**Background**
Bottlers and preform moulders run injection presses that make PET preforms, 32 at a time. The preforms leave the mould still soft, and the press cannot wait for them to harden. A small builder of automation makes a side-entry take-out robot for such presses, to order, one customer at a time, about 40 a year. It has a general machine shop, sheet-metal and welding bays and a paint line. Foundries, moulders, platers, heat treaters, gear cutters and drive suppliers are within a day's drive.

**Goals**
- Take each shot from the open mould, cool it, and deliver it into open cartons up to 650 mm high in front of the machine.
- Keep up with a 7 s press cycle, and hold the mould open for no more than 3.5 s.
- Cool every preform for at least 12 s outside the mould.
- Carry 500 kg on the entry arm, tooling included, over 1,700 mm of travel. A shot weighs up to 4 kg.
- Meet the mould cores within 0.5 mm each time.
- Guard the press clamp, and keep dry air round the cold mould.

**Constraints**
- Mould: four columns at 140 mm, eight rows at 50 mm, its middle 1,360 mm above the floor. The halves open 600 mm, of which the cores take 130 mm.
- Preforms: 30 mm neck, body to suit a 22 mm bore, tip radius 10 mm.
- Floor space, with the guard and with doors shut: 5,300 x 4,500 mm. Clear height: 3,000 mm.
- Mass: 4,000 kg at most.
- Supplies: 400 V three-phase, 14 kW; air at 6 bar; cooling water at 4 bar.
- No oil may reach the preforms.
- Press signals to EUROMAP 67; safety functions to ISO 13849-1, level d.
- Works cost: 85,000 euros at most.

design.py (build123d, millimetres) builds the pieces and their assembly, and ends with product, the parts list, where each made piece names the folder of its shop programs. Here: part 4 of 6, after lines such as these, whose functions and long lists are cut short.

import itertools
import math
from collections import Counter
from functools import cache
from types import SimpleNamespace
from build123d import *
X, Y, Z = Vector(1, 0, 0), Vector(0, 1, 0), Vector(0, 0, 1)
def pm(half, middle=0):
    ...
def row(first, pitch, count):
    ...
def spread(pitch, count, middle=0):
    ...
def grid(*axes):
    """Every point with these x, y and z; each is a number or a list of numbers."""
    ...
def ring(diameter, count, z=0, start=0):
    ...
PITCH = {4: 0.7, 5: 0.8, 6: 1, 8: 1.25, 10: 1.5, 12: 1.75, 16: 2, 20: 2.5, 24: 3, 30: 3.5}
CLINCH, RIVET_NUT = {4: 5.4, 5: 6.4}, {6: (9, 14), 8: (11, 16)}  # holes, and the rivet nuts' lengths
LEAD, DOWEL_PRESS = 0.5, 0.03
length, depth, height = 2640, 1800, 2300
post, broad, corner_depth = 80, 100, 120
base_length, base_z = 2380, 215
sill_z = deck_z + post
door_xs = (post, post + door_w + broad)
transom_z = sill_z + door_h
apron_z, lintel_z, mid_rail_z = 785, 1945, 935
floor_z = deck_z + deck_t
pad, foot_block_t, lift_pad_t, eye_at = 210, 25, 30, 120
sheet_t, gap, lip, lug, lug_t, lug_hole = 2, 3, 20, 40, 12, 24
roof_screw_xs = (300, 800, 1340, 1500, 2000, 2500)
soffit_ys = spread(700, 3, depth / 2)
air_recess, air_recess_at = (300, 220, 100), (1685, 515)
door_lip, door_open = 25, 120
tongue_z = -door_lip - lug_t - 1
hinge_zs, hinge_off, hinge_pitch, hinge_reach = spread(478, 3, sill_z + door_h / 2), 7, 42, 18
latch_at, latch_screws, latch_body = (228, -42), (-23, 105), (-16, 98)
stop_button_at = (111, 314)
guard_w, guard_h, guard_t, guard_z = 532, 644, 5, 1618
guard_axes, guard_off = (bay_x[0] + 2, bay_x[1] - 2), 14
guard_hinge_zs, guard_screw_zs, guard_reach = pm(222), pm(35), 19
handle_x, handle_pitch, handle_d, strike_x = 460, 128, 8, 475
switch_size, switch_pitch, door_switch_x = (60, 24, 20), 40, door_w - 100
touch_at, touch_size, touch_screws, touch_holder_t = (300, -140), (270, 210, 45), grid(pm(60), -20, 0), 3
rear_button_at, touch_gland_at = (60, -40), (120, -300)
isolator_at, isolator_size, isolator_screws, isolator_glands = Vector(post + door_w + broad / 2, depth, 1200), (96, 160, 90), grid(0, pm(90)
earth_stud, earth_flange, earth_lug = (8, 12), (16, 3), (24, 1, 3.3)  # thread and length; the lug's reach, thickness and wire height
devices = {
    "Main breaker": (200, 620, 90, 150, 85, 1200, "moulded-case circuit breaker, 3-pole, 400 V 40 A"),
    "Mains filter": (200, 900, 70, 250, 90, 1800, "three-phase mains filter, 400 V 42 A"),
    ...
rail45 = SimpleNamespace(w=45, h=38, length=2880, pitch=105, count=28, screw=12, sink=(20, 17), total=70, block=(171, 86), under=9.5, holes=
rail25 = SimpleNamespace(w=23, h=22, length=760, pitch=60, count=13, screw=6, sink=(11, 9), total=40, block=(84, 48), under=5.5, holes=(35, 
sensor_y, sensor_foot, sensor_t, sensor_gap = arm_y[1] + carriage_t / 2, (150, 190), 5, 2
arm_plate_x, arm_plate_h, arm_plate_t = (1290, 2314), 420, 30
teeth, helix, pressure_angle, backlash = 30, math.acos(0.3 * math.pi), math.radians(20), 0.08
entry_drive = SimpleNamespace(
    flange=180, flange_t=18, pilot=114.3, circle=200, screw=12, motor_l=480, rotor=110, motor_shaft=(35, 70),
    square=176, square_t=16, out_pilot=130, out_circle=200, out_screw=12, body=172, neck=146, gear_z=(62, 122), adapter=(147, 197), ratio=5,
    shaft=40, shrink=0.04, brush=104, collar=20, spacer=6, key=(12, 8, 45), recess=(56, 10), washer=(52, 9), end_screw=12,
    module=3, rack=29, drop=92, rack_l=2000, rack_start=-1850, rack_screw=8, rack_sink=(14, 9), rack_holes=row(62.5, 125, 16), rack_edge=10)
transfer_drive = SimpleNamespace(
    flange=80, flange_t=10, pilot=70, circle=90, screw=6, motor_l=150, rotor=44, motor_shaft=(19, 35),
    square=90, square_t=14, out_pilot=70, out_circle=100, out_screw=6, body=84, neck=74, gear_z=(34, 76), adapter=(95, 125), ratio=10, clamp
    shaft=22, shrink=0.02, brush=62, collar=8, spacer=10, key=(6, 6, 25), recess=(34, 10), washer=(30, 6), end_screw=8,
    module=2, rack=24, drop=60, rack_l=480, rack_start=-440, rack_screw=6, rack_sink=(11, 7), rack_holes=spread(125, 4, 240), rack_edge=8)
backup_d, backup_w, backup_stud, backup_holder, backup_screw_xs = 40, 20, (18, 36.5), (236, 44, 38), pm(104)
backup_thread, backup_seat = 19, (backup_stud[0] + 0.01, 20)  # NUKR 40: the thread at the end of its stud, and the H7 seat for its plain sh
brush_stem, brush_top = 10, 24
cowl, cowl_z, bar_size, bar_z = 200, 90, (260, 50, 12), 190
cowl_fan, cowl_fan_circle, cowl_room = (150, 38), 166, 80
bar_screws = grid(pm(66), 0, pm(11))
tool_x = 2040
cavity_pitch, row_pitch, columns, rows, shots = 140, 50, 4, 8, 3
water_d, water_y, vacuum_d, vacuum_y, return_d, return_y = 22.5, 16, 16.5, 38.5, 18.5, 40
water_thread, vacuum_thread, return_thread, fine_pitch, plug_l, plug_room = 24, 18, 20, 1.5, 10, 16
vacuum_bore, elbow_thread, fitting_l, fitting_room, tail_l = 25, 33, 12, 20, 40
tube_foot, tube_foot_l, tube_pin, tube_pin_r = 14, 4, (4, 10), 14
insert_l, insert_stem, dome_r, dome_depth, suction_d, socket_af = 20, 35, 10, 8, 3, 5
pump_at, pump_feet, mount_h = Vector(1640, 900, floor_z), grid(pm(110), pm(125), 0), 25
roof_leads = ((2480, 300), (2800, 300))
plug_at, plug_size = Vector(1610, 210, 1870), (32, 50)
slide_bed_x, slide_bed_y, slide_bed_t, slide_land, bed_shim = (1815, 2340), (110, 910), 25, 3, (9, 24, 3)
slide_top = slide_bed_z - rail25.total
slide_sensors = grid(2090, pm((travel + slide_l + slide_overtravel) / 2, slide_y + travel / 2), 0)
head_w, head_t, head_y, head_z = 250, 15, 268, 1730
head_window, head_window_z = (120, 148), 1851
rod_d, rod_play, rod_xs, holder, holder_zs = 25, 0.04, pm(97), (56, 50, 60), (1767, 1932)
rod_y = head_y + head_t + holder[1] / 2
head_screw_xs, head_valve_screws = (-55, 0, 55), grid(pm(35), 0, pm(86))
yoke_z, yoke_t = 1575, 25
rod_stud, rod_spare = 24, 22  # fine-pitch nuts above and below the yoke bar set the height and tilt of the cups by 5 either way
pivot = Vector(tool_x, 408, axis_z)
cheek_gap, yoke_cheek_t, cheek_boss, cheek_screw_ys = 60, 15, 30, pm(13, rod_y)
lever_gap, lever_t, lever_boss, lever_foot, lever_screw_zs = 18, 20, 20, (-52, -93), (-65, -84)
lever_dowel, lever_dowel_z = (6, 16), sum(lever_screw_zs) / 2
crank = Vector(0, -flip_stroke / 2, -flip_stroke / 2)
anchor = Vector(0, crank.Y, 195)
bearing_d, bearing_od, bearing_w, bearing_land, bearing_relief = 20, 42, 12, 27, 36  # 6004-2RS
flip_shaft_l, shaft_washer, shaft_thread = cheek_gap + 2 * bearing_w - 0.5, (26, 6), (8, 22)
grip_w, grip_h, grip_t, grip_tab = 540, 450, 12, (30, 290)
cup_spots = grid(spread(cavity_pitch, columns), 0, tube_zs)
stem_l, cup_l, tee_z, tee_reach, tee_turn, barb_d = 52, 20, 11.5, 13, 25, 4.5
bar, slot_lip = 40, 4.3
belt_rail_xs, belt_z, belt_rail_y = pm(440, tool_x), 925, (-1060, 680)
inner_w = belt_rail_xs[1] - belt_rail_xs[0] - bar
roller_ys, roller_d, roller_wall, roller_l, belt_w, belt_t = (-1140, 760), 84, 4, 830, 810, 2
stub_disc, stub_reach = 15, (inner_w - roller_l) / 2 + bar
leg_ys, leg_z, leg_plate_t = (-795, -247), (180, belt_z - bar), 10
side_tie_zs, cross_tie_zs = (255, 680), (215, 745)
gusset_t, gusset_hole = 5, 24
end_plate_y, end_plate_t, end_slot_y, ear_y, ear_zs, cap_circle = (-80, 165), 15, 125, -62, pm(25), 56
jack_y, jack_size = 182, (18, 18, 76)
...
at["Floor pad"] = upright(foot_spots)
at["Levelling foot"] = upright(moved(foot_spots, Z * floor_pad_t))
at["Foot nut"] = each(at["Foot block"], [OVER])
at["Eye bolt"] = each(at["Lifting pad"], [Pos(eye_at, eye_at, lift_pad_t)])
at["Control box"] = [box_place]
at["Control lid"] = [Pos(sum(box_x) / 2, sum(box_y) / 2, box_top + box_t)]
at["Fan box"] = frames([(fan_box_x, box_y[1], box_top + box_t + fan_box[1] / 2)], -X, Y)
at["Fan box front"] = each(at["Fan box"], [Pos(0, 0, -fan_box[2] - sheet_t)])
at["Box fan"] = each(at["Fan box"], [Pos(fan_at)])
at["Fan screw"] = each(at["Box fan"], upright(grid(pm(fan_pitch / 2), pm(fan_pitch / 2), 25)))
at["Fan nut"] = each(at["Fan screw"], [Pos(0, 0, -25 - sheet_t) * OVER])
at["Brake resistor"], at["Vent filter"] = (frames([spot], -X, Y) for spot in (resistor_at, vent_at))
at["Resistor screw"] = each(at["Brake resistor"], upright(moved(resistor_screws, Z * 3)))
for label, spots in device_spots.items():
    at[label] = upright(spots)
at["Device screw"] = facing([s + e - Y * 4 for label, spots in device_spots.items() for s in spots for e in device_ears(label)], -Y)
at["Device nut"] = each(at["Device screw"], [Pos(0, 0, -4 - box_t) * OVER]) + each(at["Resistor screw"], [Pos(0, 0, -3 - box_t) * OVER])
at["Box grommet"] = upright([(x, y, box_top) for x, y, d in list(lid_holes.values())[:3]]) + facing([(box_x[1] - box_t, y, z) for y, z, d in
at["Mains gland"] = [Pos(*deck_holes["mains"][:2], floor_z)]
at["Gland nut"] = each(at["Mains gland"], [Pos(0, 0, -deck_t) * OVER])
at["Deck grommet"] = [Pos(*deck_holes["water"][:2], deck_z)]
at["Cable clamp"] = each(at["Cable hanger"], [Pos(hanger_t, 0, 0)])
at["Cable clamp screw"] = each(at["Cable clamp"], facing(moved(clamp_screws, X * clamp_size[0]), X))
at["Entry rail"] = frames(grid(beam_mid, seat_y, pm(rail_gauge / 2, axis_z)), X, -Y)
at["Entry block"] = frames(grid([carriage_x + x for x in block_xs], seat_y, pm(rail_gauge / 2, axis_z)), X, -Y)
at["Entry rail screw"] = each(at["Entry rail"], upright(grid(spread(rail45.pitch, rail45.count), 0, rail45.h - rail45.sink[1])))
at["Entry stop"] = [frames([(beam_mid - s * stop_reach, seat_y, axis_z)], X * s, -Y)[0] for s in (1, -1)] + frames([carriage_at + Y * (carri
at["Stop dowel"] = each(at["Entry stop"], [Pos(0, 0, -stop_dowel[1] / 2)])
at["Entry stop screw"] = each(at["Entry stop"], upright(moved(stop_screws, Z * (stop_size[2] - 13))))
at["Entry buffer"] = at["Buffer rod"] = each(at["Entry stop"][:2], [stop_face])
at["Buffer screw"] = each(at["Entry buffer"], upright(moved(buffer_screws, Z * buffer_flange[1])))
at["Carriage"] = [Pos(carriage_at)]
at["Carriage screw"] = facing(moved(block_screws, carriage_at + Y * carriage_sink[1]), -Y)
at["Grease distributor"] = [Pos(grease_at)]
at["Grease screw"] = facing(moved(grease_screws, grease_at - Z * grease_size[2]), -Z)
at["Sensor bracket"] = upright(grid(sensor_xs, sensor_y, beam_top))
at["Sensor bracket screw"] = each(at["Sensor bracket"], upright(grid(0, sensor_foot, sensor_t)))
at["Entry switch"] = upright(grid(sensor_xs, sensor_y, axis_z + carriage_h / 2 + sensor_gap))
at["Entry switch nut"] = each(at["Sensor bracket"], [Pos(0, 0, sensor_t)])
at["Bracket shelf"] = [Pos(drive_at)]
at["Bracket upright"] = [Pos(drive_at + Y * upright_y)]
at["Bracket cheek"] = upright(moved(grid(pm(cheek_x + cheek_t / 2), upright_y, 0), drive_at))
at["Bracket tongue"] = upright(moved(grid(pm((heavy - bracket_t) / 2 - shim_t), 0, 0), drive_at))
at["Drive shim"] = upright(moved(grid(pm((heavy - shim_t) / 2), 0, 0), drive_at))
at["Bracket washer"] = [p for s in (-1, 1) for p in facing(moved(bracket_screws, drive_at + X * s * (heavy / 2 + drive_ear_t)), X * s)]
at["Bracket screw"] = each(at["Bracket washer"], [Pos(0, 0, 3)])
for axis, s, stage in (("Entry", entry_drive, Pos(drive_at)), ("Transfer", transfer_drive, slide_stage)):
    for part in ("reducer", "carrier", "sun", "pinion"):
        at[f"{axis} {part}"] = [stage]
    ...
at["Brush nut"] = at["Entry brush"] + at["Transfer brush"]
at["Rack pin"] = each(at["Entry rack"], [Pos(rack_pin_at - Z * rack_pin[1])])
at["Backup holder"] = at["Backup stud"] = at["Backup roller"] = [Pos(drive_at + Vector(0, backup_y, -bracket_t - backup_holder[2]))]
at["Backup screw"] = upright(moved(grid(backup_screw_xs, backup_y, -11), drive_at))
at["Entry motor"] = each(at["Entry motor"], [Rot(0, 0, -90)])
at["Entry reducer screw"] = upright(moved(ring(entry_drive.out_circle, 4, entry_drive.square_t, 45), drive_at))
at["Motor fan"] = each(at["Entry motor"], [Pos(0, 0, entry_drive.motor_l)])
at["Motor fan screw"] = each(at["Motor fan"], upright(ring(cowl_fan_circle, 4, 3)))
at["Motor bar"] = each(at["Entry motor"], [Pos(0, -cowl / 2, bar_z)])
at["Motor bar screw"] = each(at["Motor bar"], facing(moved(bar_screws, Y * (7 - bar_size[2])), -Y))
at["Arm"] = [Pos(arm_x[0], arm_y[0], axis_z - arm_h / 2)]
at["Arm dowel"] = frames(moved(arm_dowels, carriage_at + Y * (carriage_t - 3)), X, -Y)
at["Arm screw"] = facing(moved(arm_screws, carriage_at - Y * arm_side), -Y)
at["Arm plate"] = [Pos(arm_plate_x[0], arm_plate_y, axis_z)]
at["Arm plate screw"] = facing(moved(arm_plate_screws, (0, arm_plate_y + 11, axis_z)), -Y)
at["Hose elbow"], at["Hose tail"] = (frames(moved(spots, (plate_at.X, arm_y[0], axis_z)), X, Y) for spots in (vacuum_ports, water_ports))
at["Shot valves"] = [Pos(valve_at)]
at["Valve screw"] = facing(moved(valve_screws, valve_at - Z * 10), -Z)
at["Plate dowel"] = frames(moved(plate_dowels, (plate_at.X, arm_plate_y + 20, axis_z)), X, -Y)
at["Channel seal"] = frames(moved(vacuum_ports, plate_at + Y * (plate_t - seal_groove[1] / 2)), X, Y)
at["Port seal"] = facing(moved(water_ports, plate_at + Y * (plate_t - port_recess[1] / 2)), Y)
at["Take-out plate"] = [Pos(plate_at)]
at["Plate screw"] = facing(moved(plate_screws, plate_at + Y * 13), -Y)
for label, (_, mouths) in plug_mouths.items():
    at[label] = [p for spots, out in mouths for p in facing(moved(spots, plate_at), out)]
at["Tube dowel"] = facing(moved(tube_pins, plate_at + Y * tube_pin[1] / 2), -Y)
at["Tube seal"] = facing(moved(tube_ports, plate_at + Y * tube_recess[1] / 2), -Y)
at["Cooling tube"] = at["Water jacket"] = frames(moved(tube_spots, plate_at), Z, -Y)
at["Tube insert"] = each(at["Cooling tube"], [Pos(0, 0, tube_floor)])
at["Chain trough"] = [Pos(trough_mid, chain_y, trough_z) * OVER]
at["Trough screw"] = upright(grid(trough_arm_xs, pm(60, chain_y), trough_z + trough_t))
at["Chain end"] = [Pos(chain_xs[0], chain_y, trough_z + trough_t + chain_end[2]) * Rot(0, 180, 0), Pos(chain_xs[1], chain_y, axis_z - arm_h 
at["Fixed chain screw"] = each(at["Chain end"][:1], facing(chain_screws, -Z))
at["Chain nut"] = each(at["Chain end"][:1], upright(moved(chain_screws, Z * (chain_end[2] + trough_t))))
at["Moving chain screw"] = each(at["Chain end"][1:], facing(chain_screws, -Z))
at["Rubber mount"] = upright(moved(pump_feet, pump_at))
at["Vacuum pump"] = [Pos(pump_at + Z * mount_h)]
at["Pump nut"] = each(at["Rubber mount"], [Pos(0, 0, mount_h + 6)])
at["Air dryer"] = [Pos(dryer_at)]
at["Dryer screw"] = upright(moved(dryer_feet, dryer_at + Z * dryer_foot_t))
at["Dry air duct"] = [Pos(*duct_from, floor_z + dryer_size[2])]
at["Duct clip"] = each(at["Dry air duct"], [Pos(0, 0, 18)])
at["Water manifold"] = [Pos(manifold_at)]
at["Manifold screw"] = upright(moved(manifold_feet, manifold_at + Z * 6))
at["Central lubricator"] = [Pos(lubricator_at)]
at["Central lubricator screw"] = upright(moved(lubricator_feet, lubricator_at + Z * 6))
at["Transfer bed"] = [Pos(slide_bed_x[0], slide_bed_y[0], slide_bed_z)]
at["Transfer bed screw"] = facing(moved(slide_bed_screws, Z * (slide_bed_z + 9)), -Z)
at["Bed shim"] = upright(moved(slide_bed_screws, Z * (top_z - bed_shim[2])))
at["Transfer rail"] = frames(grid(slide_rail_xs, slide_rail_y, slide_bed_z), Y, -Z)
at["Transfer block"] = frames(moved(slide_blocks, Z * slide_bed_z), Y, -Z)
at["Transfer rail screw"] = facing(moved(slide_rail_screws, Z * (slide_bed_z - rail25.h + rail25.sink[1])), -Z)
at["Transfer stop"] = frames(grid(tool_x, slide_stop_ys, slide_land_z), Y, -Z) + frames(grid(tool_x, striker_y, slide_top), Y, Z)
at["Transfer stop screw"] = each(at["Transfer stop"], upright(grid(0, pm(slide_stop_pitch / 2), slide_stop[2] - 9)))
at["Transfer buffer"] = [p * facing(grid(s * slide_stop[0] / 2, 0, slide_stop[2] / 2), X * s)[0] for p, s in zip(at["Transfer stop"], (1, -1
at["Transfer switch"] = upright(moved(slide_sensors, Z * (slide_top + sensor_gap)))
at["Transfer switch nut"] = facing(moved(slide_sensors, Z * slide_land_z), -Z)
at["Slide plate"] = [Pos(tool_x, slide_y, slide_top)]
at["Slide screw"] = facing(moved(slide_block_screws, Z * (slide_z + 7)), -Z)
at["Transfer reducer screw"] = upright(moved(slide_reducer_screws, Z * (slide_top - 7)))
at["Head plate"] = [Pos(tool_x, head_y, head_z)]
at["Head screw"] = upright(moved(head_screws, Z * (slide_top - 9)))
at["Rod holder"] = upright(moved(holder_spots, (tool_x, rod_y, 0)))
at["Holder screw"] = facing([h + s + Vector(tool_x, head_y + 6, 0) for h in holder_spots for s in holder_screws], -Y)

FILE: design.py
at["Holder set screw"] = each(at["Rod holder"], facing(grid(0, (rod_d - rod_play) / 2 + 12, 0), Y))
at["Hanger rod"] = upright(moved(rod_spots, Z * rod_end))
at["Upper rod screw"] = upright(moved(rod_spots, Z * (slide_top - 11)))
at["Rod nut"] = upright(moved(rod_spots, Z * (yoke_z + yoke_t))) + facing(moved(rod_spots, Z * yoke_z), -Z)
at["Encoder plug"] = facing([plug_at], X)
head_valves_at = Vector(tool_x, head_y + head_t, head_window_z)
at["Head valves"] = [Pos(head_valves_at)]
at["Silencer"] = facing(moved(grid(pm(22), 0, -51), head_valves_at), -Y)
at["Head valve screw"] = facing(moved(head_valve_screws, head_valves_at - Y * head_t), -Y)


# Flip axis
def on_pivot(xs, offset=Vector(), way=X):
    return frames(moved(grid(xs, 0, 0), pivot + offset), Y, way)


at["Yoke bar"] = [Pos(tool_x, rod_y, yoke_z)]
at["Left cheek"], at["Right cheek"] = ([Pos(pivot + X * x)] for x in pm(cheek_gap / 2))
at["Cheek screw"] = upright(grid([tool_x + x for x in cheek_xs], cheek_screw_ys, yoke_z + yoke_t - 9))
at["Flip inner ring"] = at["Flip outer ring"] = on_pivot((-cheek_gap / 2 - bearing_w, cheek_gap / 2))
at["Flip shim"] = on_pivot((-cheek_gap / 2, cheek_gap / 2 - 1))
at["Flip lever"] = upright(moved(grid([x - lever_t / 2 for x in lever_xs], 0, 0), pivot))
at["Lever spacer"] = on_pivot(-lever_gap / 2)
at["Flip shaft"] = on_pivot(-cheek_gap / 2 - bearing_w)
at["Crank pin"] = on_pivot(-27.5, crank)
at["Anchor pin"] = on_pivot(-anchor_grip / 2, anchor)
at["Anchor clip"] = on_pivot(anchor_grip / 2 + 0.15, anchor)
at["Flip cylinder"] = at["Flip piston"] = [Pos(pivot + anchor)]
at["Reed switch"] = each(at["Flip cylinder"], upright(reed_spots))
at["Reed screw"] = each(at["Reed switch"], facing(grid(0, -5, -8), -Y))
at["Gripper plate"] = [Pos(pivot)]
at["Lever screw"] = facing(moved(grid(lever_xs, grip_t / 2, lever_screw_zs), pivot), Y)
at["Lever dowel"], at["Lever diamond pin"] = (frames([pivot + Vector(x, -grip_t / 2 - lever_dowel[1] / 2, lever_dowel_z)], X, Y) for x in lever_xs)
# The tees lean left and right in turn, so that the soft links bow between them.
at["Cup stem"] = [p * Rot(0, 0, tee_turn * (-1) ** sum(divmod(k, rows))) for k, p in enumerate(frames(moved(cup_spots, pivot - Y * grip_t / 2), X, -Y))]
at["Tee plug"] = each([at["Cup stem"][rows - 1], at["Cup stem"][-1]], facing(grid(0, tee_reach, tee_z), Y))
at["Suction cup"] = facing(moved(cup_spots, pivot + Y * (grip_t / 2 + stem_l + 8)), Y)

# Conveyor. Each fixing in a slot: the profile, the spot on its face, the face's direction, the slot's direction, and the screw.
at["Conveyor rail"] = frames(grid(belt_rail_xs, belt_rail_y[0], belt_z), -X, Y)
at["Conveyor leg"] = upright(grid(belt_rail_xs, leg_ys, leg_z[0]))
at["Side tie"] = frames(grid(belt_rail_xs, leg_ys[0] + bar / 2, side_tie_zs), X, Y)
at["Cross tie"] = frames(grid(belt_rail_xs[0] + bar / 2, leg_ys, cross_tie_zs), Y, X)
at["Leg plate"] = at["Conveyor leg"]
at["Leg nut"] = each(at["Conveyor leg"], [Pos(0, 0, -leg_plate_t) * OVER])
at["Conveyor foot"] = upright(grid(belt_rail_xs, leg_ys, 0))
at["Corner bracket"], at["End plate"], fixings = [], [], []
for i, x in enumerate(belt_rail_xs):
    rail, inward = f"Conveyor rail-{i + 1}", X * (1 - 2 * i)
    for j, y in enumerate(leg_ys):
        toward = Y * (1 - 2 * j)
        corners = [(rail, way, -Z, belt_z - bar) for way in (Y, -Y)]
        corners += [(f"Side tie-{2 * i + k + 1}", toward, up, z + up.Z * bar / 2) for k, (z, up) in enumerate(zip(side_tie_zs, (Z, -Z)))]
        corners += [(f"Cross tie-{2 * j + k + 1}", inward, up, z + up.Z * bar / 2) for k, (z, up) in enumerate(zip(cross_tie_zs, (Z, -Z)))]
        for member, way, up, z in corners:
            corner = Vector(x, y, z) + way * bar / 2
            at["Corner bracket"] += frames([corner], way, up)
            fixings += [(member, corner + way * gusset_hole, up, way, "Corner screw"), (f"Conveyor leg-{2 * i + j + 1}", corner + up * gusset_hole, way, up, "Corner screw")]
    outer = x - inward.X * bar / 2
    for y, toward in zip(roller_ys, (Y, -Y)):
        at["End plate"] += frames([(outer, y, belt_z)], toward.cross(inward), inward)
        fixings += [(rail, s, -inward, Y, "End plate screw") for s in grid(outer, y + toward.Y * end_slot_y, stay_zs)]
    fixings += [(rail, s, -inward, Y, "Jack block screw") for s in grid(outer, roller_ys[0] + jack_y, stay_zs)]
    fixings += [(rail, s, -inward, Y, "Rail bracket screw") for s in grid(outer, [20 - stay_foot] + [speed_at.Y + y for y in speed_screw_ys] * (1 - i), stay_zs)]
    fixings += [(rail, s, inward, Y, "Guide screw") for s in grid(x + inward.X * bar / 2, guide_screws, slot_z)]
rail_earth = Vector(belt_rail_xs[0] - bar / 2, 420, stay_zs[0])
fixings.append(("Conveyor rail-1", rail_earth, -X, Y, "Earth screw"))
at["Slot nut"] = [frames([spot - out * slot_lip], run, out)[0] for _, spot, out, run, _ in fixings]
for screw, grip in {"Corner screw": gusset_t, "End plate screw": end_plate_t, "Jack block screw": jack_size[1] - 8, "Rail bracket screw": stay_t, "Guide screw": guide_t + sheet_t, "Earth screw": earth_lug[1]}.items():
    at[screw] = [facing([spot + out * grip], out)[0] for _, spot, out, _, kind in fixings if kind == screw]
plate_faces = each(at["End plate"], [Pos(0, 0, -end_plate_t) * Rot(0, 180, 0)])
idle_faces = plate_faces[:1] + plate_faces[2:]
to_shell = Pos(0, 0, -stub_reach - end_plate_t)
at["Roller inner ring"] = at["Roller outer ring"] = each(at["End plate"], [Pos(0, 0, -bearing_w)])
at["Roller shell"] = facing(grid(tool_x - roller_l / 2, roller_ys, belt_z), X)
at["Roller stub"] = each(idle_faces, [to_shell])
at["Drive stub"] = [plate_faces[1] * to_shell]
at["Drive key"] = each(at["Drive stub"], [drive_key_place])
at["Belt motor"] = at["Belt motor hub"] = plate_faces[1:2]
at["Belt motor screw"] = each(at["Belt motor"], upright(grid(ear_zs, ear_y, 6)))
at["Shaft washer"] = on_pivot(cheek_gap / 2 + bearing_w) + each(at["Belt motor"], [Pos(0, 0, hub_zs[1])])
at["Shaft screw"] = each(at["Shaft washer"], [Pos(0, 0, shaft_washer[1])])
at["Bearing cap"] = idle_faces
at["Cap screw"] = each(idle_faces, upright(ring(cap_circle, 3, sheet_t, 90)))
at["Jack block"] = each(at["End plate"][::2], [Pos(0, jack_y, 0) * Rot(0, 180, 0)])
at["Jack screw"] = each(at["Jack block"], facing(grid(0, end_plate_y[1] - jack_y + 30, jack_size[1] / 2), Y))
at["Belt"] = [Pos(tool_x, sum(roller_ys) / 2, belt_z)]
at["Slider bed"] = [Pos(tool_x, sum(bed_sheet_y) / 2, bed_sheet_top)]
at["Side guide"] = [Pos(tool_x + s * inner_w / 2, y, belt_z) * Rot(0, 0, 90 + 90 * s) for s in (-1, 1) for y in guide_ys]
guard_y = guide_ys[1] + guide_l / 2
at["End guard"] = frames([(tool_x, guard_y, sum(end_guard_z) / 2)], -X, Y)
at["End guard screw"] = [p for s in (-1, 1) for p in facing(grid(tool_x + s * (inner_w / 2 - 2 * guide_t), guard_y - 20, guide_end_zs), X * -s)]
at["End guard nut"] = each(at["End guard screw"], [Pos(0, 0, -2 * guide_t) * OVER])
at["Chute"] = [Pos(chute_root)]
at["Chute screw"] = each(plate_faces[::2], upright(grid(ear_zs, ear_y, guide_t)))
at["Conveyor stay"] = [Pos(tool_x + s * (inner_w / 2 + bar), 0, belt_z) * Rot(0, 90 + 90 * s, 0) for s in (-1, 1)]
at["Stay screw"] = facing(grid(stay_xs, -stay_t, stay_zs), -Y)
at["Speed bracket"] = [Pos(belt_rail_xs[0] - bar / 2, speed_at.Y, speed_at.Z)]
at["Speed controller"] = [Pos(speed_at)]
at["Speed dial"] = [Pos(speed_at + Vector(-speed_size[0] / 2, 0, -66))]
at["Controller screw"] = each(at["Speed bracket"], upright(grid(-22, speed_screw_ys, stay_t)))

# Panels and doors
for label, group in openings.items():
    at[label] = [place for place, w, h in group]
at["Panel screw"] = each(at["Panel lug"], [Pos(lug_hole, lug_hole, sheet_t)])
at["Panel holder"] = each(at["Rear bay panel"], [Pos(*touch_at, 0)])
at["Touch panel"] = each(at["Panel holder"], [Pos(0, 0, touch_holder_t)])
at["Touch panel screw"] = each(at["Touch panel"], upright(touch_screws))
at["Touch panel nut"] = each(at["Panel holder"], facing(moved(touch_screws, -Z * sheet_t), -Z))
at["Panel gland"] = each(at["Rear bay panel"], [Pos(*touch_gland_at, 0)])
at["Panel gland nut"] = each(at["Panel gland"], [Pos(0, 0, -sheet_t) * OVER])
at["Isolator"] = frames([isolator_at], -X, Y)
at["Isolator screw"] = each(at["Isolator"], upright(moved(isolator_screws, Z * 4)))
at["Air recess"] = frames([(air_recess_at[0], sheet_t + air_recess[2], air_recess_at[1])], -X, Y)
at["Air set"] = frames([(air_recess_at[0], air_recess[2], air_recess_at[1] + 55)], X, -Y)
at["Air bowl"] = each(at["Air set"], [Pos(x, -55, 37) * Rot(-90, 0, 0) for x in (-26, 28)])
at["Air gauge"] = each(at["Air set"], [Pos(-26, -33, 62)])
at["Air set screw"] = each(at["Air set"], upright(moved(recess_screws, Z * 3)))
at["Soffit"] = [Pos((base_length + length - post) / 2, depth / 2, apron_z + post)]
at["Soffit screw"] = upright(grid((base_length - post / 2, length - post / 2), soffit_ys, apron_z + post + sheet_t))
at["Left roof"] = at["Right roof"] = [Pos(0, 0, height)]
at["Roof screw"] = upright(grid(roof_screw_xs, (post / 2, depth - post / 2), height + sheet_t))
at["Stop door"], at["Door"] = door_places[:1], door_places[1:]
door_axes = and_rear(upright(grid([x + gap / 2 for x in door_xs], -hinge_off, 0)))
at["Hinge leaf"] = at["Hinge flap"] = each(door_axes, upright(grid(0, 0, hinge_zs)))
at["Post hinge screw"], at["Door hinge screw"] = (each(at["Hinge leaf"], facing(grid(x, hinge_off - 4, spread(hinge_pitch, 3)), -Y)) for x in pm(hinge_reach))
at["Hinge nut"] = each(at["Door hinge screw"], [Pos(0, 0, -4 - sheet_t) * OVER])
at["Latch body"] = at["Latch barrel"] = each(door_places, [Pos(*latch_at, 0)])
at["Latch screw"] = each(at["Latch body"], facing(grid(0, latch_screws, -sheet_t), -Z))
at["Latch tongue"] = each(at["Latch body"], [Pos(0, 0, tongue_z)])
at["Tongue screw"] = each(at["Latch tongue"], [Pos(0, 0, -4) * OVER])
at["Stop button"] = [door_places[0] * Pos(*stop_button_at, 0), at["Rear bay panel"][0] * Pos(*rear_button_at, 0)]
at["Stop contacts"] = each(at["Stop button"], [Pos(0, 0, -sheet_t)])
door_switch_xs = [x + door_switch_x for x in door_xs]
at["Door strike"] = and_rear(upright(grid(door_switch_xs, 0, transom_z - 13)))
at["Door switch"] = and_rear(upright(grid(door_switch_xs, door_lip + 2, transom_z))) + upright(grid(catch_xs, 1, lintel_z))
at["Door switch screw"] = each(at["Door switch"], facing(moved(switch_screws, -Z * switch_size[2]), -Z))
guard_hands, guard_angles = (Rot(0, 0, 0), Rot(0, 180, 0)), (-180, 90)
guard_posts = [Pos(x, -guard_off, guard_z) * hand for x, hand in zip(guard_axes, guard_hands)]
at["Guard door"] = [Pos(x, -guard_off, guard_z) * Rot(0, 0, angle) * hand for x, angle, hand in zip(guard_axes, guard_angles, guard_hands)]
at["Guard hinge"] = each(guard_posts, upright(grid(0, 0, guard_hinge_zs)))
at["Guard flap"] = each(at["Guard door"], upright(grid(0, 0, guard_hinge_zs)))
at["Guard hinge screw"] = each(at["Guard hinge"], facing(grid(-guard_reach, guard_off - 3, guard_screw_zs), -Y))
at["Guard flap screw"] = each(at["Guard flap"], facing(grid(guard_reach, guard_off, guard_screw_zs), Y))
at["Guard flap nut"] = each(at["Guard flap"], facing(grid(guard_reach, guard_face - 3, guard_screw_zs), -Y))
at["Guard handle"] = each(at["Guard door"], [Pos(handle_x, 0, 0)])
at["Handle screw"] = each(at["Guard door"], facing(grid(handle_x, guard_off, pm(handle_pitch / 2)), Y))
at["Guard strike"] = [p * Pos(strike_x, guard_off - guard_t / 2, s * guard_h / 2) * Rot(90 - 90 * s, 0, 0) for p, s in zip(at["Guard door"], (1, -1))]

# Hood
hood_turn = [Pos(), Pos(hood_mid, 0, hood_wall_z) * Rot(0, 180, 0) * Pos(-hood_mid, 0, -hood_wall_z)]
leg_spots = grid(hood_leg_xs, hood_leg_ys, 0)
to_corner = Vector(-hood_tube / 2, -hood_tube / 2, hood_foot[1])
hood_cross_x, cover_rail_z = hood_mid - hood_inner / 2, hood_leg_tops[1]
at["Hood foot"] = upright(leg_spots)
at["Hood leg"] = upright(moved(leg_spots[::3], to_corner))
at["Cover leg"] = upright(moved([leg_spots[k] for k in (1, 4, 5)], to_corner))
at["Tie leg"] = [Pos(leg_spots[2] + to_corner)]
at["Hood side rail"] = [Pos(x - hood_tube / 2, hood_rail_y[0], z) * (Pos() if k else Pos(hood_tube, 0, hood_tube) * Rot(0, 180, 0)) for x in hood_rail_xs for k, z in enumerate(hood_rail_zs)]
at["Hood cross rail"] = ([Pos(hood_cross_x, hood_y + hood_t, z) * (Pos() if k else Pos(0, hood_tube, hood_tube) * OVER) for k, z in enumerate(hood_rail_zs)]
                         + upright(grid(hood_cross_x, ((hood_y - hood_tube) / 2, hood_t - hood_tube), hood_top - hood_tube))
                         + upright(grid(hood_cross_x, [y - hood_tube / 2 for y in hood_leg_ys[1:]], cover_rail_z))
                         + [Pos(hood_cross_x, (depth - hood_tube) / 2, cover_top - hood_tube)])
at["Cover rail"] = upright(grid([x - hood_tube / 2 for x in hood_rail_xs], hood_t, cover_rail_z))
at["Hood stiffener"] = each(hood_turn, upright(grid(hood_x[0] + hood_t, [y - stiffener[1] / 2 for y in stiffener_ys], hood_rail_zs[0] + hood_tube)))
hood_frame_pieces = list(at)[list(at).index("Hood foot"):]
at["Hood side"] = each(hood_turn, frames([(hood_x[0], hood_y / 2, hood_wall_z)], -Y, -X))
at["Hood end"] = frames([(hood_mid, hood_y, hood_wall_z)], X, -Y)
wall_screws = grid(hood_rail_xs, hood_side_screws, 0) + grid([hood_mid + x for x in hood_end_screws], hood_y + hood_screw_deep, 0)
at["Hood wall screw"] = facing(moved(wall_screws, Z * hood_z), -Z) + upright(moved(wall_screws, Z * hood_seam))
at["Stiffener screw"] = each(hood_turn, facing(grid(hood_x[0], stiffener_ys, stiffener_zs), -X))
at["Flush pull"] = each(hood_turn, frames([(hood_x[0], *pull_at)], -Y, -X))
at["Hood recess"] = frames(grid(recess_xs, hood_y + hood_t + recess[2], recess_z), -X, Y)
recess_walls = frames(grid(recess_xs, hood_y + hood_t + recess[2] - sheet_t, recess_z), X, -Y)
at["Oil pump"], at["Grease pump"] = ([p] for p in recess_walls)
at["Oil tank"] = each(at["Oil pump"], [Pos(0, -50, 52) * Rot(-90, 0, 0)])
at["Lubricator screw"] = each(recess_walls, upright(moved(recess_screws, Z * 3)))
at["Wall nut"] = each(at["Air set screw"] + at["Lubricator screw"], [Pos(0, 0, -3 - sheet_t) * OVER])
at["Side fascia"] = [frames([(x, hood_y / 2, hood_top)], Z.cross(way), way)[0] for x, way in zip(hood_x, (-X, X))]
at["End fascia"] = frames([(hood_mid, hood_y, hood_top)], X, -Y)
at["Cover side"] = [frames([(x, depth / 2, cover_top)], Z.cross(way), way)[0] for x, way in zip(hood_x, (-X, X))]
at["Cover end"] = [frames([(hood_mid, y, cover_top)], Z.cross(way), way)[0] for y, way in ((0, -Y), (depth + hood_t, Y))]
at["Front hood roof"] = at["Rear hood roof"] = [Pos(hood_mid, 0, hood_top)]
at["Front cover roof"] = at["Rear cover roof"] = [Pos(hood_mid, 0, cover_top)]
at["Hood roof screw"] = upright(hood_roof_screws + cover_roof_screws)
at["Hood nut"] = each(at["Hood wall screw"] + at["Stiffener screw"], [Pos(0, 0, -hood_t)]) + each(at["Hood roof screw"], [Pos(0, 0, -2 * hood_t)])
at["Recess grommet"] = each(at["Air recess"], [Pos(air_hole_at) * OVER]) + each(at["Hood recess"], [Pos(hood_hole_at) * OVER])
at["Roof grommet"] = [Pos(x, y, height) for x, y in roof_leads]
at["Signal tower"] = [Pos(tower_at)]
at["Green lens"], at["Amber lens"], at["Red lens"] = ([Pos(tower_at + Z * z)] for z in row(tower_h, lens_h, 3))
at["Tower screw"] = upright(moved(ring(tower_circle, 3, 5), tower_at))
at["Tower nut"] = facing(moved(ring(tower_circle, 3, -hood_t), tower_at), -Z)
at["Tie pad"] = upright(grid(tie_screw_xs, depth, tie_zs))
at["Press tie"] = upright(grid(tie_x[0], depth + tie_pad[2], tie_zs))
at["Tie washer"] = each(at["Tie pad"], facing(grid(0, tie_pad[2] + tie_t, pm(tie_pitch / 2)), Y))
at["Tie screw"] = each(at["Tie washer"], [Pos(0, 0, 3)])
at["Post nut"] = each(at["Stay screw"], [Pos(0, 0, -stay_t)])

# Earth studs: on the doors, on the decks for the doors, the earth bar and the conveyor, and on both sides of the press tie
strap_xs = [x + 70 for x in door_xs]
earth_points = (and_rear(frames(grid(strap_xs, sheet_t, sill_z + 85), Z, Y)) + and_rear(frames(grid([x + 48 for x in strap_xs], 150, floor_z), -X, Z)) + frames(grid(1000, 250, floor_z), Y, Z)
                + frames(grid(rail_earth.X - earth_lug[2], rail_earth.Y + 75, floor_z), -Y, Z) + frames(grid(tie_screw_xs, depth, tie_zs[0] + 150), Z, Y))
at["Earth stud"] = each(earth_points, [Pos(0, 0, earth_flange[1])])
at["Earth lug"] = at["Earth stud"] + frames([rail_earth], -Z, -X)
at["Earth nut"] = each(at["Earth stud"], [Pos(0, 0, earth_lug[1])])


# ---------------------------------------------------------------- parts list
STEEL, SHEET, STAINLESS, ALUMINIUM, PROFILE = "mild steel S235", "steel DC01", "stainless steel 304", "aluminium 6061-T6", "aluminium 6063-T6"
WHITE, PEARL, DARK, BLACK, BRIGHT = "#ecebe8 paint", "#e2e1e6 paint", "#34302e paint", "#141416 paint", "aluminium"


def made(material, finish, *names):
    return {n: {"folder": n.lower().replace(" ", "_").replace("-", "_"), "material": material, "finish": finish} for n in names}


def standard(finish, table):
    return {n: {"bought": size, "finish": finish} for size, names in table.items() for n in names.split(", ")}


def unit(what, finish, material, grams, threads=()):
    return {"bought": what, "finish": finish, "material": material, "grams": grams, **({"threads": list(threads)} if threads else {})}


def threads(d, long, spots, along=-Z, male=False, pitch=None):
    return [{"male": male, "d": d, "pitch": pitch or PITCH[d], "from": list(Vector(s)), "to": list(Vector(s) + along * long)} for s in spots]

def stage_pieces(axis, s, motor, grams):
    reducer = f"planetary reducer, size {s.square}, ratio {s.ratio}, 3 arcmin, lip seals"
    gears = f"helical rack and pinion set, module {s.module}, {teeth} teeth, rack {s.rack_l}, hardened and ground"
    flange = threads(s.out_screw, s.square_t, ring(s.out_circle, 4, 0, 45), Z) if s is transfer_drive else []
    bar_holes = threads(6, 14, moved(bar_screws, (0, -cowl / 2, bar_z)), Y) + threads(4, 10, ring(cowl_fan_circle, 4, s.motor_l)) if s is entry_drive else []
    return {
        f"{axis} motor": unit(motor, BLACK, ALUMINIUM, grams[0], bar_holes),
        f"{axis} rotor": unit(motor, "steel", "steel C45", grams[1]),
        f"{axis} reducer": unit(reducer, BRIGHT, ALUMINIUM, grams[2], threads(s.screw, s.adapter[1] - s.adapter[0], ring(s.circle, 4, s.adapter[1], 45)) + flange),
        f"{axis} carrier": unit(reducer, "steel", "alloy steel 42CrMo4", grams[3], threads(s.end_screw, 2.5 * s.end_screw, grid(0, 0, shaft_end(s)), Z)),
        f"{axis} sun": unit(reducer, "steel", "alloy steel 42CrMo4", grams[4], threads(s.clamp[0], s.motor_shaft[0] / 1.5, [clamp_spot(s) - Y * (s.clamp[2] + 0.75)], -Y)),
        f"{axis} pinion": unit(gears, "steel", "case-hardening steel 16MnCr5", grams[5]),
        f"{axis} rack": unit(gears, "steel", "steel C45", grams[6]),
        f"{axis} brush": unit(f"lubricating brush for module {s.module} teeth, on a hollow M{brush_stem} stem", "brass", "brass C360", grams[8], threads(brush_stem, 12, ORIGIN, Z, True)),
        f"{axis} key": unit("parallel key DIN 6885 A {}x{}x{}".format(*s.key), "steel", "steel C45", grams[7]),
    }


def guide_pieces(axis, g, size, blocks, grams):
    guide = f"linear guide size {size}, rail {g.length} with {blocks} and wipers"
    return {f"{axis} rail": unit(guide, "blackened steel", "bearing steel 100Cr6", grams[0]),
            f"{axis} block": unit(guide, "steel", "bearing steel 100Cr6", grams[1], threads(*g.thread, moved(block_holes(g), Z * g.total)))}


HINGE, GUARD_HINGE, LATCH = "butt hinge 60 x 116 with 120 degree stop", "blue guard hinge 56 x 106", "flush cabinet latch with quarter-turn cam and sprung detent"
CYLINDER = "compact air cylinder, bore 40, stroke 70, 6 bar, greased for life, cushioned, with flow controls, swivel eye and adjustable rod eye"
GEARMOTOR, SPEED = "geared motor with hollow shaft, 230 V 120 W, ratio 30, 47 rpm", "speed controller 230 V 120 W"
HEAD_VALVES, AIR_SET = "5/2 solenoid valve and vacuum ejector with vacuum switch and silencers, 24 V", "air set G1/2: 24 V dump valve, filter-regulator, oil-mist filter 0.01 micron, gauge and pressure switch"
TOWER, OILER = "signal tower 24 V 3 W, green, amber and red", "electric oil lubricator 24 V 20 W, 2 litres"
BUFFER, BACKUP = "hydraulic safety shock absorber with rear flange, stroke 100, 2700 J", "stud-type track roller NUKR 40, sealed"
SENSOR = unit("inductive proximity switch M12, 4 mm on all metals, 24 V PNP, with plug", "chrome", "brass C360", 40, threads(12, 58, grid(0, 0, 4), Z, True, 1))
parts = {
    **made(STEEL, WHITE, *frame_pieces, *beam_pieces, "Tie pad", "Press tie", "Door strike"),
    **made(STEEL, DARK, "Floor pad", "Bracket shelf", "Bracket upright", "Bracket cheek", "Bracket tongue"),
    **made(STEEL, BLACK, *hood_frame_pieces),
    **made(SHEET, WHITE, *openings, "Air recess", "Soffit", "Left roof", "Right roof", "Stop door", "Door", "Control box", "Control lid", "Fan box", "Fan box front", "Chain trough"),
    **made(SHEET, PEARL, "Hood side", "Hood end", "Hood recess", "Side fascia", "End fascia", "Cover side", "Cover end", "Front hood roof", "Rear hood roof", "Front cover roof", "Rear cover roof"),
    **made(SHEET, BLACK, "Speed bracket"),
    **made(STAINLESS, "stainless steel", "Sensor bracket", "Slider bed", "Side guide", "End guard", "Chute", "Conveyor stay", "Bearing cap", "Hanger rod", "Drive shim", "Column shim"),
    **made(ALUMINIUM, BRIGHT, "Carriage", "Arm", "Arm plate", "Take-out plate", "Cooling tube", "Water jacket", "Transfer stop", "Transfer bed",
           "Slide plate", "Head plate", "Rod holder", "Yoke bar", "Left cheek", "Right cheek", "Lever spacer", "Gripper plate", "End plate"),
    **made("aluminium 7075-T6", BRIGHT, "Tube insert"),
    **made(ALUMINIUM, "black anodised aluminium", "Flip lever", "Motor bar", "Jack block"),
    **made(PROFILE, BRIGHT, "Conveyor rail", "Conveyor leg", "Side tie", "Cross tie"),
    **made(STEEL, "zinc steel", "Leg plate", "Roller shell", "Roller stub", "Drive stub"),
    **made("steel C45", "blackened steel", "Entry spacer", "Transfer spacer", "Entry washer", "Transfer washer", "Shaft washer", "Flip shaft", "Anchor pin", "Entry stop", "Backup holder"),
    **made("PC", "clear", "Guard door"),
    **standard("blackened steel", {
        "ISO4762 M4x10": "Motor fan screw", "ISO4762 M4x30": "Fan screw", "ISO4762 M5x8": "Resistor screw, Air set screw, Lubricator screw", "ISO4762 M5x10": "Device screw, Cap screw", "ISO4762 M5x12": "Controller screw, Tower screw, Isolator screw, Transfer clamp screw",
        "ISO4762 M5x25": "Head valve screw, Door switch screw", "ISO4762 M5x30": "Grease screw", "ISO4762 M6x12": "Sensor bracket screw", "ISO4762 M6x16": "Motor bar screw, Belt motor screw",
        "ISO4762 M6x20": "Valve screw, Transfer motor screw, Holder screw, Slide screw", "ISO4762 M6x25": "Transfer rail screw, Transfer reducer screw, Lever screw",
        "ISO4762 M6x30": "Transfer rack screw, Jack screw", "ISO4762 M6x35": "Cable clamp screw", "ISO4762 M6x90": "Fixed chain screw, Moving chain screw",
        "ISO4762 M8x16": "Manifold screw, Dryer screw, Central lubricator screw", "ISO4762 M8x20": "Jack block screw, Buffer screw", "ISO4762 M8x25": "Transfer bed screw, Entry clamp screw",
        "ISO4762 M8x30": "Head screw", "ISO4762 M8x35": "Entry rack screw, Cheek screw", "ISO4762 M8x40": "Transfer stop screw",
        "ISO4762 M10x30": "Upper rod screw, Carriage screw, Backup screw", "ISO4762 M10x35": "Arm plate screw",
        "ISO4762 M12x35": "Entry reducer screw", "ISO4762 M12x40": "Entry motor screw, Arm screw, Entry rail screw", "ISO4762 M12x70": "Plate screw, Entry stop screw",
        "ISO4762 M16x30": "Tie screw", "ISO4762 M16x40": "Bracket screw", "ISO4762 M16x45": "Column screw",
        "ISO7380 M5x10": "Post hinge screw, Door hinge screw", "ISO10642 M8x20": "Transfer pinion screw, Shaft screw", "ISO10642 M12x30": "Entry pinion screw",
        "ISO4026 M8x12": "Holder set screw", "DIN6799 9": "Anchor clip"}),
    **standard("stainless steel", {
        "ISO7380 M4x6": "Latch screw", "ISO7380 M4x10": "Reed screw", "ISO7380 M4x12": "Handle screw", "ISO7380 M5x8": "Guard hinge screw", "ISO7380 M5x10": "End guard screw, Trough screw, Soffit screw, Roof screw", "ISO7380 M5x12": "Tongue screw, Touch panel screw",
        "ISO7380 M5x16": "Guard flap screw", "ISO7380 M6x12": "Panel screw, Chute screw", "ISO7380 M6x16": "Hood wall screw, Hood roof screw, Stiffener screw",
        "ISO7380 M8x12": "Rail bracket screw, Guide screw, Earth screw", "ISO7380 M8x16": "Corner screw", "ISO7380 M8x20": "Stay screw",
        "ISO7380 M8x25": "End plate screw", "ISO4032 M5": "End guard nut, Guard flap nut, Tower nut, Touch panel nut"}),
    **standard("zinc steel", {"ISO4032 M6": "Chain nut", "ISO4032 M8": "Pump nut, Earth nut", "ISO4032 M10": "Brush nut", "ISO4032 M12": "Leg nut", "ISO4032 M24": "Foot nut", "ISO4035 M12x1": "Entry switch nut, Transfer switch nut",
                              "ISO4035 M24x1.5": "Rod nut", "ISO7089 M16": "Bracket washer, Column washer, Tie washer", "CLINCH M4": "Fan nut", "CLINCH M5": "Hinge nut, Wall nut, Device nut"}),
    **standard("steel", {"ISO2338 16x40": "Arm dowel, Stop dowel", "ISO2338 12x40": "Plate dowel", "ISO2338 12x55": "Crank pin", "ISO2338 10x40": "Rack pin", "ISO2338 6x16": "Lever dowel",
                         "BEARING 6004": "Flip inner ring, Flip outer ring, Roller inner ring, Roller outer ring"}),
    **standard("stainless steel", {"ISO2338 4x10": "Tube dowel"}),
    **standard("black rubber", {"ORING 6x1.5": "Tube seal", "ORING 22x2.5": "Port seal"}),
    "Lever diamond pin": unit("diamond locating pin 6 x 16, hardened and ground to m6", "steel", "bearing steel 100Cr6", 3),
    **stage_pieces("Entry", entry_drive, "servo motor 400 V 7.5 kW, 2000 rpm, 36 N m, with cowl, brake and multi-turn absolute encoder", (31000, 16000, 13000, 5900, 2000, 1800, 11300, 32, 200)),
    **stage_pieces("Transfer", transfer_drive, "servo motor 400 V 1 kW, 3000 rpm, 3.2 N m, with brake and multi-turn absolute encoder", (2700, 970, 1700, 880, 310, 520, 1900, 7, 110)),
    **guide_pieces("Entry", rail45, 45, "three long preloaded ball blocks of 125 kN", (30000, 3600)),
    **guide_pieces("Transfer", rail25, 25, "two self-lubricating ball blocks", (2440, 510)),
    **{n: unit(v[6], "#2b2d31 plastic" if "drive" in n else "#c9cbcc plastic", "PC-ABS V0", v[5]) for n, v in devices.items()},
    "Levelling foot": unit("machine levelling foot, disc 236 with non-slip sole, stem M24 of class 8.8", DARK, "cast iron", 7000, threads(24, 180, grid(0, 0, 70), Z, True)),
    "Eye bolt": unit("eye bolt DIN 580 M30", "zinc steel", STEEL, 1660, threads(30, 45, ORIGIN, male=True)),
    "Box fan": unit("fan 120 x 120 x 25, 24 V 5 W, with guard and filter mat", "black plastic", "PBT-GF30 V0", 180),
    "Motor fan": unit("fan 150 x 38, 24 V 20 W, with guard", "black plastic", "PBT-GF30 V0", 450),
    "Brake resistor": unit("braking resistor 33 ohm 1000 W in a touch-proof cage, with thermal switch", "zinc steel", "galvanised steel DX51D", 4500),
    "Vent filter": unit("clip-in outlet filter 150 x 150, IP54", "#c9cbcc plastic", "PC-ABS V0", 170),
    "Isolator": unit("enclosed mains isolator with padlockable handle, 3-pole, 400 V 40 A, IP65", "#c9cbcc plastic", "PC-ABS V0", 600),
    "Panel gland": unit("cable gland M20 x 1.5, for 7 to 12", "chrome", "brass C360", 40, threads(20, 11, ORIGIN, male=True, pitch=1.5)),
    "Panel gland nut": unit("lock nut M20 x 1.5", "chrome", "brass C360", 9, threads(20, 5, ORIGIN, Z, pitch=1.5)),
    "Encoder plug": unit("in-line encoder plug with backup cell", "black plastic", "PA6", 50),
    "Box grommet": unit("grommet for a 40 hole", "black rubber", "rubber EPDM", 6),
    "Deck grommet": unit("grommet for an 80 hole in 10 plate", "black rubber", "rubber EPDM", 20),
    "Recess grommet": unit("grommet for a 40 hole in 2 sheet", "black rubber", "rubber EPDM", 6),
    "Mains gland": unit("cable gland M32 x 1.5 with long thread, for 15 to 21", "chrome", "brass C360", 110, threads(32, 17, ORIGIN, male=True, pitch=1.5)),
    "Gland nut": unit("lock nut M32 x 1.5", "chrome", "brass C360", 24, threads(32, 5, ORIGIN, Z, pitch=1.5)),
    "Cable clamp": unit("split cable clamp with rubber inserts for four cables", "black plastic", "PA6", 200),
    "Earth stud": unit("weld-on earth stud M8 x 12 with contact flange", "copper", STEEL, 9, threads(*earth_stud, ORIGIN, Z, True)),
    "Earth lug": unit("crimp ring terminal M8 for 10 square mm", "chrome", "copper", 4),
    "Touch panel": unit("hand-held touch panel 8.4 inch with start, stop and reset keys, emergency stop, enabling switch and 8 m of cable, 24 V 15 W", "#2b2d31 plastic", "PC-ABS V0", 1300),
    "Panel holder": unit("wall holder for a hand-held panel", BLACK, SHEET, 900),
    **{name: unit(f"knurled rivet nut M{d} with flush head", "zinc steel", STEEL, d - 2, threads(d, RIVET_NUT[d][1], ORIGIN)) for name, d in (("Hood nut", 6), ("Post nut", 8))},
    "Channel seal": unit("O-ring 290 x 3, NBR 70", "black rubber", "rubber NBR", 10),
    "Tee plug": unit("blanking cap for a 4.5 barb", "white plastic", "silicone", 0.3),
    "Roof grommet": unit("grommet for a 20 hole in 2 sheet", "black rubber", "rubber EPDM", 3),
    "Entry buffer": unit(BUFFER, "blackened steel", "steel C45", 2000),
    "Buffer rod": unit(BUFFER, "chrome", "steel C45", 450),
    "Backup stud": unit(BACKUP, "steel", "bearing steel 100Cr6", 130, threads(backup_stud[0], backup_thread, grid(0, 0, backup_stud[1] - backup_thread), Z, True, fine_pitch)),
    "Backup roller": unit(BACKUP, "steel", "bearing steel 100Cr6", 120),
    "Bed shim": unit("peel-off laminated shim washer 9 x 24 x 3", "stainless steel", STAINLESS, 9),
    "Central lubricator": unit("electric grease pump 24 V 30 W, 2 litres, three outlets, with level switch", "#2b2d31 plastic", "PA6-GF30", 5000),
    "Transfer buffer": unit("polyurethane buffer 32 x 50 on an M8 stud", "#d9a520 plastic", "TPU", 60, threads(8, 12, ORIGIN, male=True)),
    "Grease distributor": unit("progressive grease distributor, six outlets", "brass", "brass C360", 440),
    "Entry switch": {**SENSOR, "bought": "fail-safe inductive proximity switch M12, 4 mm on all metals, 24 V, two outputs, with plug"},
    "Transfer switch": SENSOR,
    "Hose elbow": unit("swivel hose elbow M33 x 1.5 with thread seal and push-lock tail for 25 hose, anodised", BRIGHT, ALUMINIUM, 130, threads(elbow_thread, fitting_l, ORIGIN, male=True, pitch=fine_pitch)),
    "Hose tail": unit("push-lock hose tail M24 x 1.5 with thread seal, for 19 hose", "stainless steel", STAINLESS, 80, threads(water_thread, fitting_l, ORIGIN, male=True, pitch=fine_pitch)),
    "Shot valves": unit("three vacuum and blow-off valves of 25 bore with vacuum switches on a manifold, blow-off regulator 0.05 MPa, 24 V", "#2b2d31 plastic", ALUMINIUM, 3400),
    "Water plug": unit("screw plug DIN 906 M24 x 1.5, anodised, with sealant", BRIGHT, ALUMINIUM, 11, threads(water_thread, plug_l, ORIGIN, male=True, pitch=fine_pitch)),
    "Return plug": unit("screw plug DIN 906 M20 x 1.5, anodised, with sealant", BRIGHT, ALUMINIUM, 7, threads(return_thread, plug_l, ORIGIN, male=True, pitch=fine_pitch)),
    "Vacuum plug": unit("screw plug DIN 906 M18 x 1.5 with sealant", "brass", "brass C360", 18, threads(vacuum_thread, plug_l, ORIGIN, male=True, pitch=fine_pitch)),
    "Chain end": unit("drag chain end bracket with strain relief, 170 wide", "black plastic", "PA6-GF30", 550),
    "Rubber mount": unit("rubber mount 30 x 25 with two M8 studs", "black rubber", "rubber NR", 50, threads(8, 10, ORIGIN, male=True) + threads(8, 16, grid(0, 0, mount_h), Z, True)),
    "Vacuum pump": unit("side-channel vacuum pump 400 V 2.2 kW with inlet filter and relief valve set to 200 mbar", "#8d9398 paint", "aluminium A380", 33000),
    "Air dryer": unit("desiccant air dryer 400 V 3 kW, 300 cubic metres an hour, with cut-out", "#d5d8da paint", SHEET, 115000),
    "Dry air duct": unit("flexible air duct 150", "#8f949e plastic", "PVC", 5000),
    "Duct clip": unit("worm-drive hose clip 140 to 160", "stainless steel", STAINLESS, 55),
    "Water manifold": unit("cooling water manifold G1 with flow switch, 24 V", "brass", "brass CW617N", 4200),
    "Head valves": unit(HEAD_VALVES, "#c9cbcc plastic", ALUMINIUM, 1100, threads(5, 12, head_valve_screws, Y)),
    "Silencer": unit(HEAD_VALVES, "brass", "sintered bronze", 40),
    "Flip shim": unit("shim ring 20 x 26 x 1", "steel", "spring steel", 2),
    "Flip cylinder": unit(CYLINDER, BRIGHT, ALUMINIUM, 620, threads(4, 7, moved(reed_spots, -Z * 8), Y)),
    "Flip piston": unit(CYLINDER, "chrome", "stainless steel 303", 290),
    "Reed switch": unit("reed switch with lamp, 24 V", "red plastic", "PA6", 8),
    "Cup stem": unit("vacuum cup stem M10 with swivelling barbed tee for 6 x 4 tube", "chrome", ALUMINIUM, 22, threads(10, grip_t, ORIGIN, male=True)),
    "Suction cup": unit("bellows suction cup 32", "#dfe4ee plastic", "silicone", 4),
    "Slot nut": unit("T-slot nut M8 for slot 8", "zinc steel", STEEL, 9, threads(8, 5.5, ORIGIN)),
    "Corner bracket": unit("die-cast corner bracket 40 x 40", BRIGHT, "aluminium A380", 45),
    "Conveyor foot": unit("levelling foot, disc 76, stem M12", "stainless steel", STAINLESS, 420, threads(12, leg_z[0] - 12, grid(0, 0, 42), Z, True)),
    "Drive key": unit("parallel key DIN 6885 A 6x6x40", "steel", "steel C45", 11),
    "Belt motor": unit(GEARMOTOR, "#8d9398 paint", "aluminium A380", 4800),
    "Belt motor hub": unit(GEARMOTOR, "steel", "steel C45", 250),
    "Belt": unit("polyurethane conveyor belt 810 x 2 x 4058, finger-spliced on the conveyor", "#1f8a4c plastic", "TPU", 7800),
    "Speed controller": unit(SPEED, "#e6ecf4 plastic", "ABS V0", 550, threads(5, 12, grid(belt_rail_xs[0] - bar / 2 - 22 - speed_at.X, speed_screw_ys, 0))),
    "Speed dial": unit(SPEED, "black plastic", "ABS V0", 30),
    "Air set": unit(AIR_SET, "#1d2027 paint", "aluminium A380", 900),
    "Air bowl": unit(AIR_SET, "#8f8a86 plastic", "PC", 70),
    "Air gauge": unit(AIR_SET, "white plastic", "ABS", 40),
    "Hinge leaf": unit(HINGE, "stainless steel", STAINLESS, 150),
    "Hinge flap": unit(HINGE, "stainless steel", STAINLESS, 110),
    "Latch body": unit(LATCH, BLACK, "zinc", 260, threads(4, 5, grid(0, latch_screws, 0), Z)),
    "Latch barrel": unit(LATCH, "chrome", "zinc", 60, threads(5, 14, grid(0, 0, tongue_z - 3.5), Z)),
    "Latch tongue": unit("latch cam 54, square 8", "zinc steel", STEEL, 32),
    "Stop button": unit("emergency stop mushroom button 40, for a 22.5 hole", "red plastic", "PA6", 35, threads(22, 16, ORIGIN, male=True, pitch=1.5)),
    "Stop contacts": unit("contact block with ring nut, two NC contacts, 24 V", "black plastic", "PA6-GF30 V0", 45, threads(22, 16, ORIGIN, pitch=1.5)),
    "Door switch": unit("magnetic door catch with two safety contacts that close within 5 mm, 24 V", "#c9cbcc plastic", "PBT-GF30", 70),
    "Guard hinge": unit(GUARD_HINGE, "#3f78c0 plastic", "PA6-GF30", 30),
    "Guard flap": unit(GUARD_HINGE, "#3f78c0 plastic", "PA6-GF30", 22),
    "Guard handle": unit("bow handle 128", "stainless steel", STAINLESS, 60, threads(4, 9, grid(0, guard_face, pm(handle_pitch / 2)), -Y)),
    "Guard strike": unit("clip-on strike plate for 5 panes", "stainless steel", "stainless steel 430", 15),
    "Flush pull": unit("clip-in flush pull 92 x 32", "#a9a5a8 plastic", "ABS", 15),
    "Oil pump": unit(OILER, "#8d9398 paint", "aluminium A380", 2300),
    "Oil tank": unit(OILER, "#5a3a16 plastic", "PA6", 250),
    "Grease pump": unit("hand grease pump, 0.4 litre", "#23243a paint", "aluminium A380", 1400),
    "Signal tower": unit(TOWER, "white plastic", "ABS", 320),
    "Green lens": unit(TOWER, "#19d97a plastic", "PC", 40),
    "Amber lens": unit(TOWER, "#d8cfa8 plastic", "PC", 40),
    "Red lens": unit(TOWER, "#b98f8a plastic", "PC", 40),
}
parts["Foot block"]["threads"] = threads(24, foot_block_t, ORIGIN, Z)
parts["Sensor bracket"]["threads"] = threads(12, sensor_t, ORIGIN, Z, pitch=1)
parts["Transfer bed"]["threads"] = threads(12, slide_bed_t, moved(slide_sensors, (-slide_bed_x[0], -slide_bed_y[0], -slide_land)), Z, pitch=1)
parts["Backup holder"]["threads"] = threads(backup_stud[0], backup_holder[2] - backup_seat[1], grid(0, 0, backup_seat[1]), Z, pitch=fine_pitch)
parts["Hanger rod"]["threads"] = threads(rod_stud, rod_stud_l - rod_relief[1], ORIGIN, Z, True, fine_pitch) + threads(10, rod_thread, grid(0, 0, rod_l))
parts["Arm plate"]["threads"] = [thread for spots, _, d in arm_plate_ports for thread in threads(d, fitting_room - 2 * fine_pitch, moved(spots, arm_plate_tool + Y * arm_plate_t), -Y, pitch=fine_pitch)]
parts["Take-out plate"]["threads"] = threads(8, vacuum_y - vacuum_d / 2 - tube_foot_l - LEAD, moved(tube_spots, Y * (tube_foot_l + LEAD)), Y) + [
    thread for d, mouths in plug_mouths.values() for spots, out in mouths for thread in threads(d, plug_room - 2 * fine_pitch, spots, -out, pitch=fine_pitch)]
parts["Tube insert"]["threads"] = threads(8, insert_stem - 3, grid(0, 0, -3), male=True)

def copies(*names):
    """All copies of a piece, one copy (Arm-1) or a run of them (Slot nut-1:4)."""
    found = []
    for name in names:
        piece, _, run = (name, "", "") if name in at else name.rpartition("-")
        first, _, last = run.partition(":")
        found += [f"{piece}-{k}" for k in (range(int(first), int(last or first) + 1) if run else range(1, len(at[piece]) + 1))]
    return found


def place_of(copy):
    piece, _, k = copy.rpartition("-")
    return at[piece][int(k) - 1]


def paired(first, second, how):
    a, b = copies(*first.split(", ")), copies(*second.split(", "))
    return [[p, b[k * len(b) // len(a)], how] for k, p in enumerate(a)]


def seams(boxes, names):
    """A fillet weld wherever two members of a frame lie against each other."""
    welds = []
    for a, b in itertools.combinations(copies(*names), 2):
        shared = sorted(min(p, q) - max(u, v) for p, q, u, v in zip(boxes[a].max, boxes[b].max, boxes[a].min, boxes[b].min))
        if abs(shared[0]) < 0.01 and shared[1] > 9:
            welds.append([a, b, "weld"])
    return welds


def set_in(boxes, names):
    """Each rivet nut with the tube whose wall it is set in."""
    return [[rivet, tube, "crimp"] for rivet in copies(*names) for spot in [(place_of(rivet) * Pos(0, 0, -1)).position]
            for tube, box in boxes.items() if all(low < c < high for low, c, high in zip(box.min, spot, box.max))]


def put(names, way=Z, far=400, **more):
    """One step. way: a direction, or a list of moves from the place outward."""
    what = [names] if names.startswith("@") else copies(*names.split(", "))
    move = {"path": [list(v) for v in way]} if isinstance(way, list) else {"from": list(way), "travel": far}
    return [{"put": what, **move, **more}]


def drive_in(names, far=90, side=1):
    """Steps for pieces that go in along their own axes, one step for each direction."""
    ways = {}
    for copy in copies(*names.split(", ")):
        ways.setdefault(tuple(round(side * c, 6) + 0.0 for c in place_of(copy).z_axis.direction), []).append(copy)
    return [{"put": group, "from": list(way), "travel": far} for way, group in ways.items()]


def turn_in(names, moves):
    """Steps for pieces that come from the side; moves gives the path outward from a copy's place."""
    paths = {}
    for copy in copies(*names.split(", ")):
        paths.setdefault(tuple(tuple(round(c, 3) + 0.0 for c in move) for move in moves(place_of(copy))), []).append(copy)
    return [{"put": group, "path": [list(move) for move in path]} for path, group in paths.items()]


def from_outside(p):
    """Into a corner of the conveyor's stand."""
    beside = abs(abs(p.position.X - tool_x) - (inner_w + bar) / 2) < 1
    return [p.z_axis.direction * 55, X * math.copysign(200, p.position.X - tool_x) if beside else Y * math.copysign(150, p.position.Y - sum(leg_ys) / 2)]


def rail_screws(axis, g, way):
    """The blocks are pushed along to reach the screws under them."""
    blocks, screws = copies(f"{axis} block"), copies(f"{axis} rail screw")
    covered = [s for s in screws if any(abs((place_of(s).position - place_of(b).position).dot(way)) < g.block[0] / 2 + g.screw for b in blocks)]
    return drive_in(", ".join(s for s in screws if s not in covered)) + [{**drive_in(", ".join(covered))[0], "aside": {b: list(way * g.length * 0.45) for b in blocks}}]


def aside(name, steps, way=Z, far=400):
    return [{"group": name, "steps": sum(steps, [])}] + put("@" + name, way, far)


def with_nuts(member, along, way, far=400):
    """A profile, its slot nuts slid in from one end, and its way into the stand."""
    nuts = ", ".join(f"Slot nut-{k + 1}" for k, f in enumerate(fixings) if f[0] == member)
    return aside(member.lower().replace("-", " "), [put(member), put(nuts, along, 1900)], way, far)


def geared(axis, out, across):
    """The pinion and what goes with it, onto a reducer already in place; out is the way the reducer's shaft points."""
    return [put(f"{axis} spacer", out, 120), put(f"{axis} key", across, 60), put(f"{axis} pinion", out, 120), drive_in(f"{axis} washer"), drive_in(f"{axis} pinion screw"), put(f"{axis} brush", out, 120)]


def door_steps(k, door):
    """The door stands open while its tongue is screwed on."""
    def own(name, count):
        return f"{name}-{count * k + 1}:{count * k + count}"

    out, across = door_places[k].z_axis.direction, door_places[k].x_axis.direction
    steps = [put(door), put(own("Door strike", 1), -out, 60), *[drive_in(own(f"Earth {part}", 1), 40) for part in ("stud", "lug", "nut")], drive_in(own("Hinge nut", 9), 40),
             drive_in(f"Latch body-{k + 1}, Latch barrel-{k + 1}"), drive_in(own("Latch screw", 2))]
    steps += [drive_in("Stop button-1"), drive_in("Stop contacts-1", side=-1)] * (k == 0)
    opened = {copy: list(out * 700) for step in sum(steps, []) for copy in step["put"]}
    tongue = [put(f"{name}-{k + 1}", [out * -60, across * -100, out * 400, Z * 1400], aside=opened) for name in ("Latch tongue", "Tongue screw")]
    return (aside(f"door {k + 1}", steps, out, 150) + sum(tongue, []) + put(f"{own('Hinge leaf', 3)}, {own('Hinge flap', 3)}", out, 60)
            + drive_in(f"{own('Post hinge screw', 9)}, {own('Door hinge screw', 9)}", 40))


def guard_steps(k, way):
    def own(name, count):
        return f"{name}-{count * k + 1}:{count * k + count}"

    pane = [put(f"Guard door-{k + 1}"), put(f"Guard handle-{k + 1}", way, 60), drive_in(own("Handle screw", 2), 40), put(f"Guard strike-{k + 1}", Z, 60)]
    along = place_of(f"Guard door-{k + 1}").x_axis.direction
    return (put(f"{own('Guard hinge', 2)}, {own('Guard flap', 2)}", -Y, 60) + put(own("Guard hinge screw", 4), [-Y * 8.5, along * 40]) + aside(f"guard {k + 1}", pane, -way, 60)
            + drive_in(own("Guard flap screw", 4), 40) + put(own("Guard flap nut", 4), [way * 8.5, along * 40]))


frame_order = sum([put(n, Z, 2300) for n in ("Foot block", "Door post, Corner post, Short post", "Base rail, End rail-1", "Base tie", "Bearer", "Left deck, Right deck", "Sill, End bar-1", "Column", "Column cap")], [])
order = [
    *frame_order, *put("Trough arm", -Y), *drive_in("Earth stud-4:8"),
    *aside("control box", [put("Control box"), drive_in("Device nut", 40)], Z, 2100), *put("Control lid", Z, 600), *aside("fan box", [put("Fan box"), drive_in("Fan nut", 200), put("Fan box front", -Y, 60)], Z, 600),
    *put("End rail-2", -X), *put("Door mullion, Rear mullion, Bay post, Rear post", Z), *put("Apron", Z, 1600), *put("Soffit rail", X), *put("Press post, Tie post", Z),
    *put("Transom-1:2, Lintel", -Y), *put("Transom-3", Y), *put("Top rail, End bar-2", Z), *put("Roof rib, Left slide beam, Right slide beam", Z), *put("Cable hanger", X, 100), *put("Lifting pad", Z),
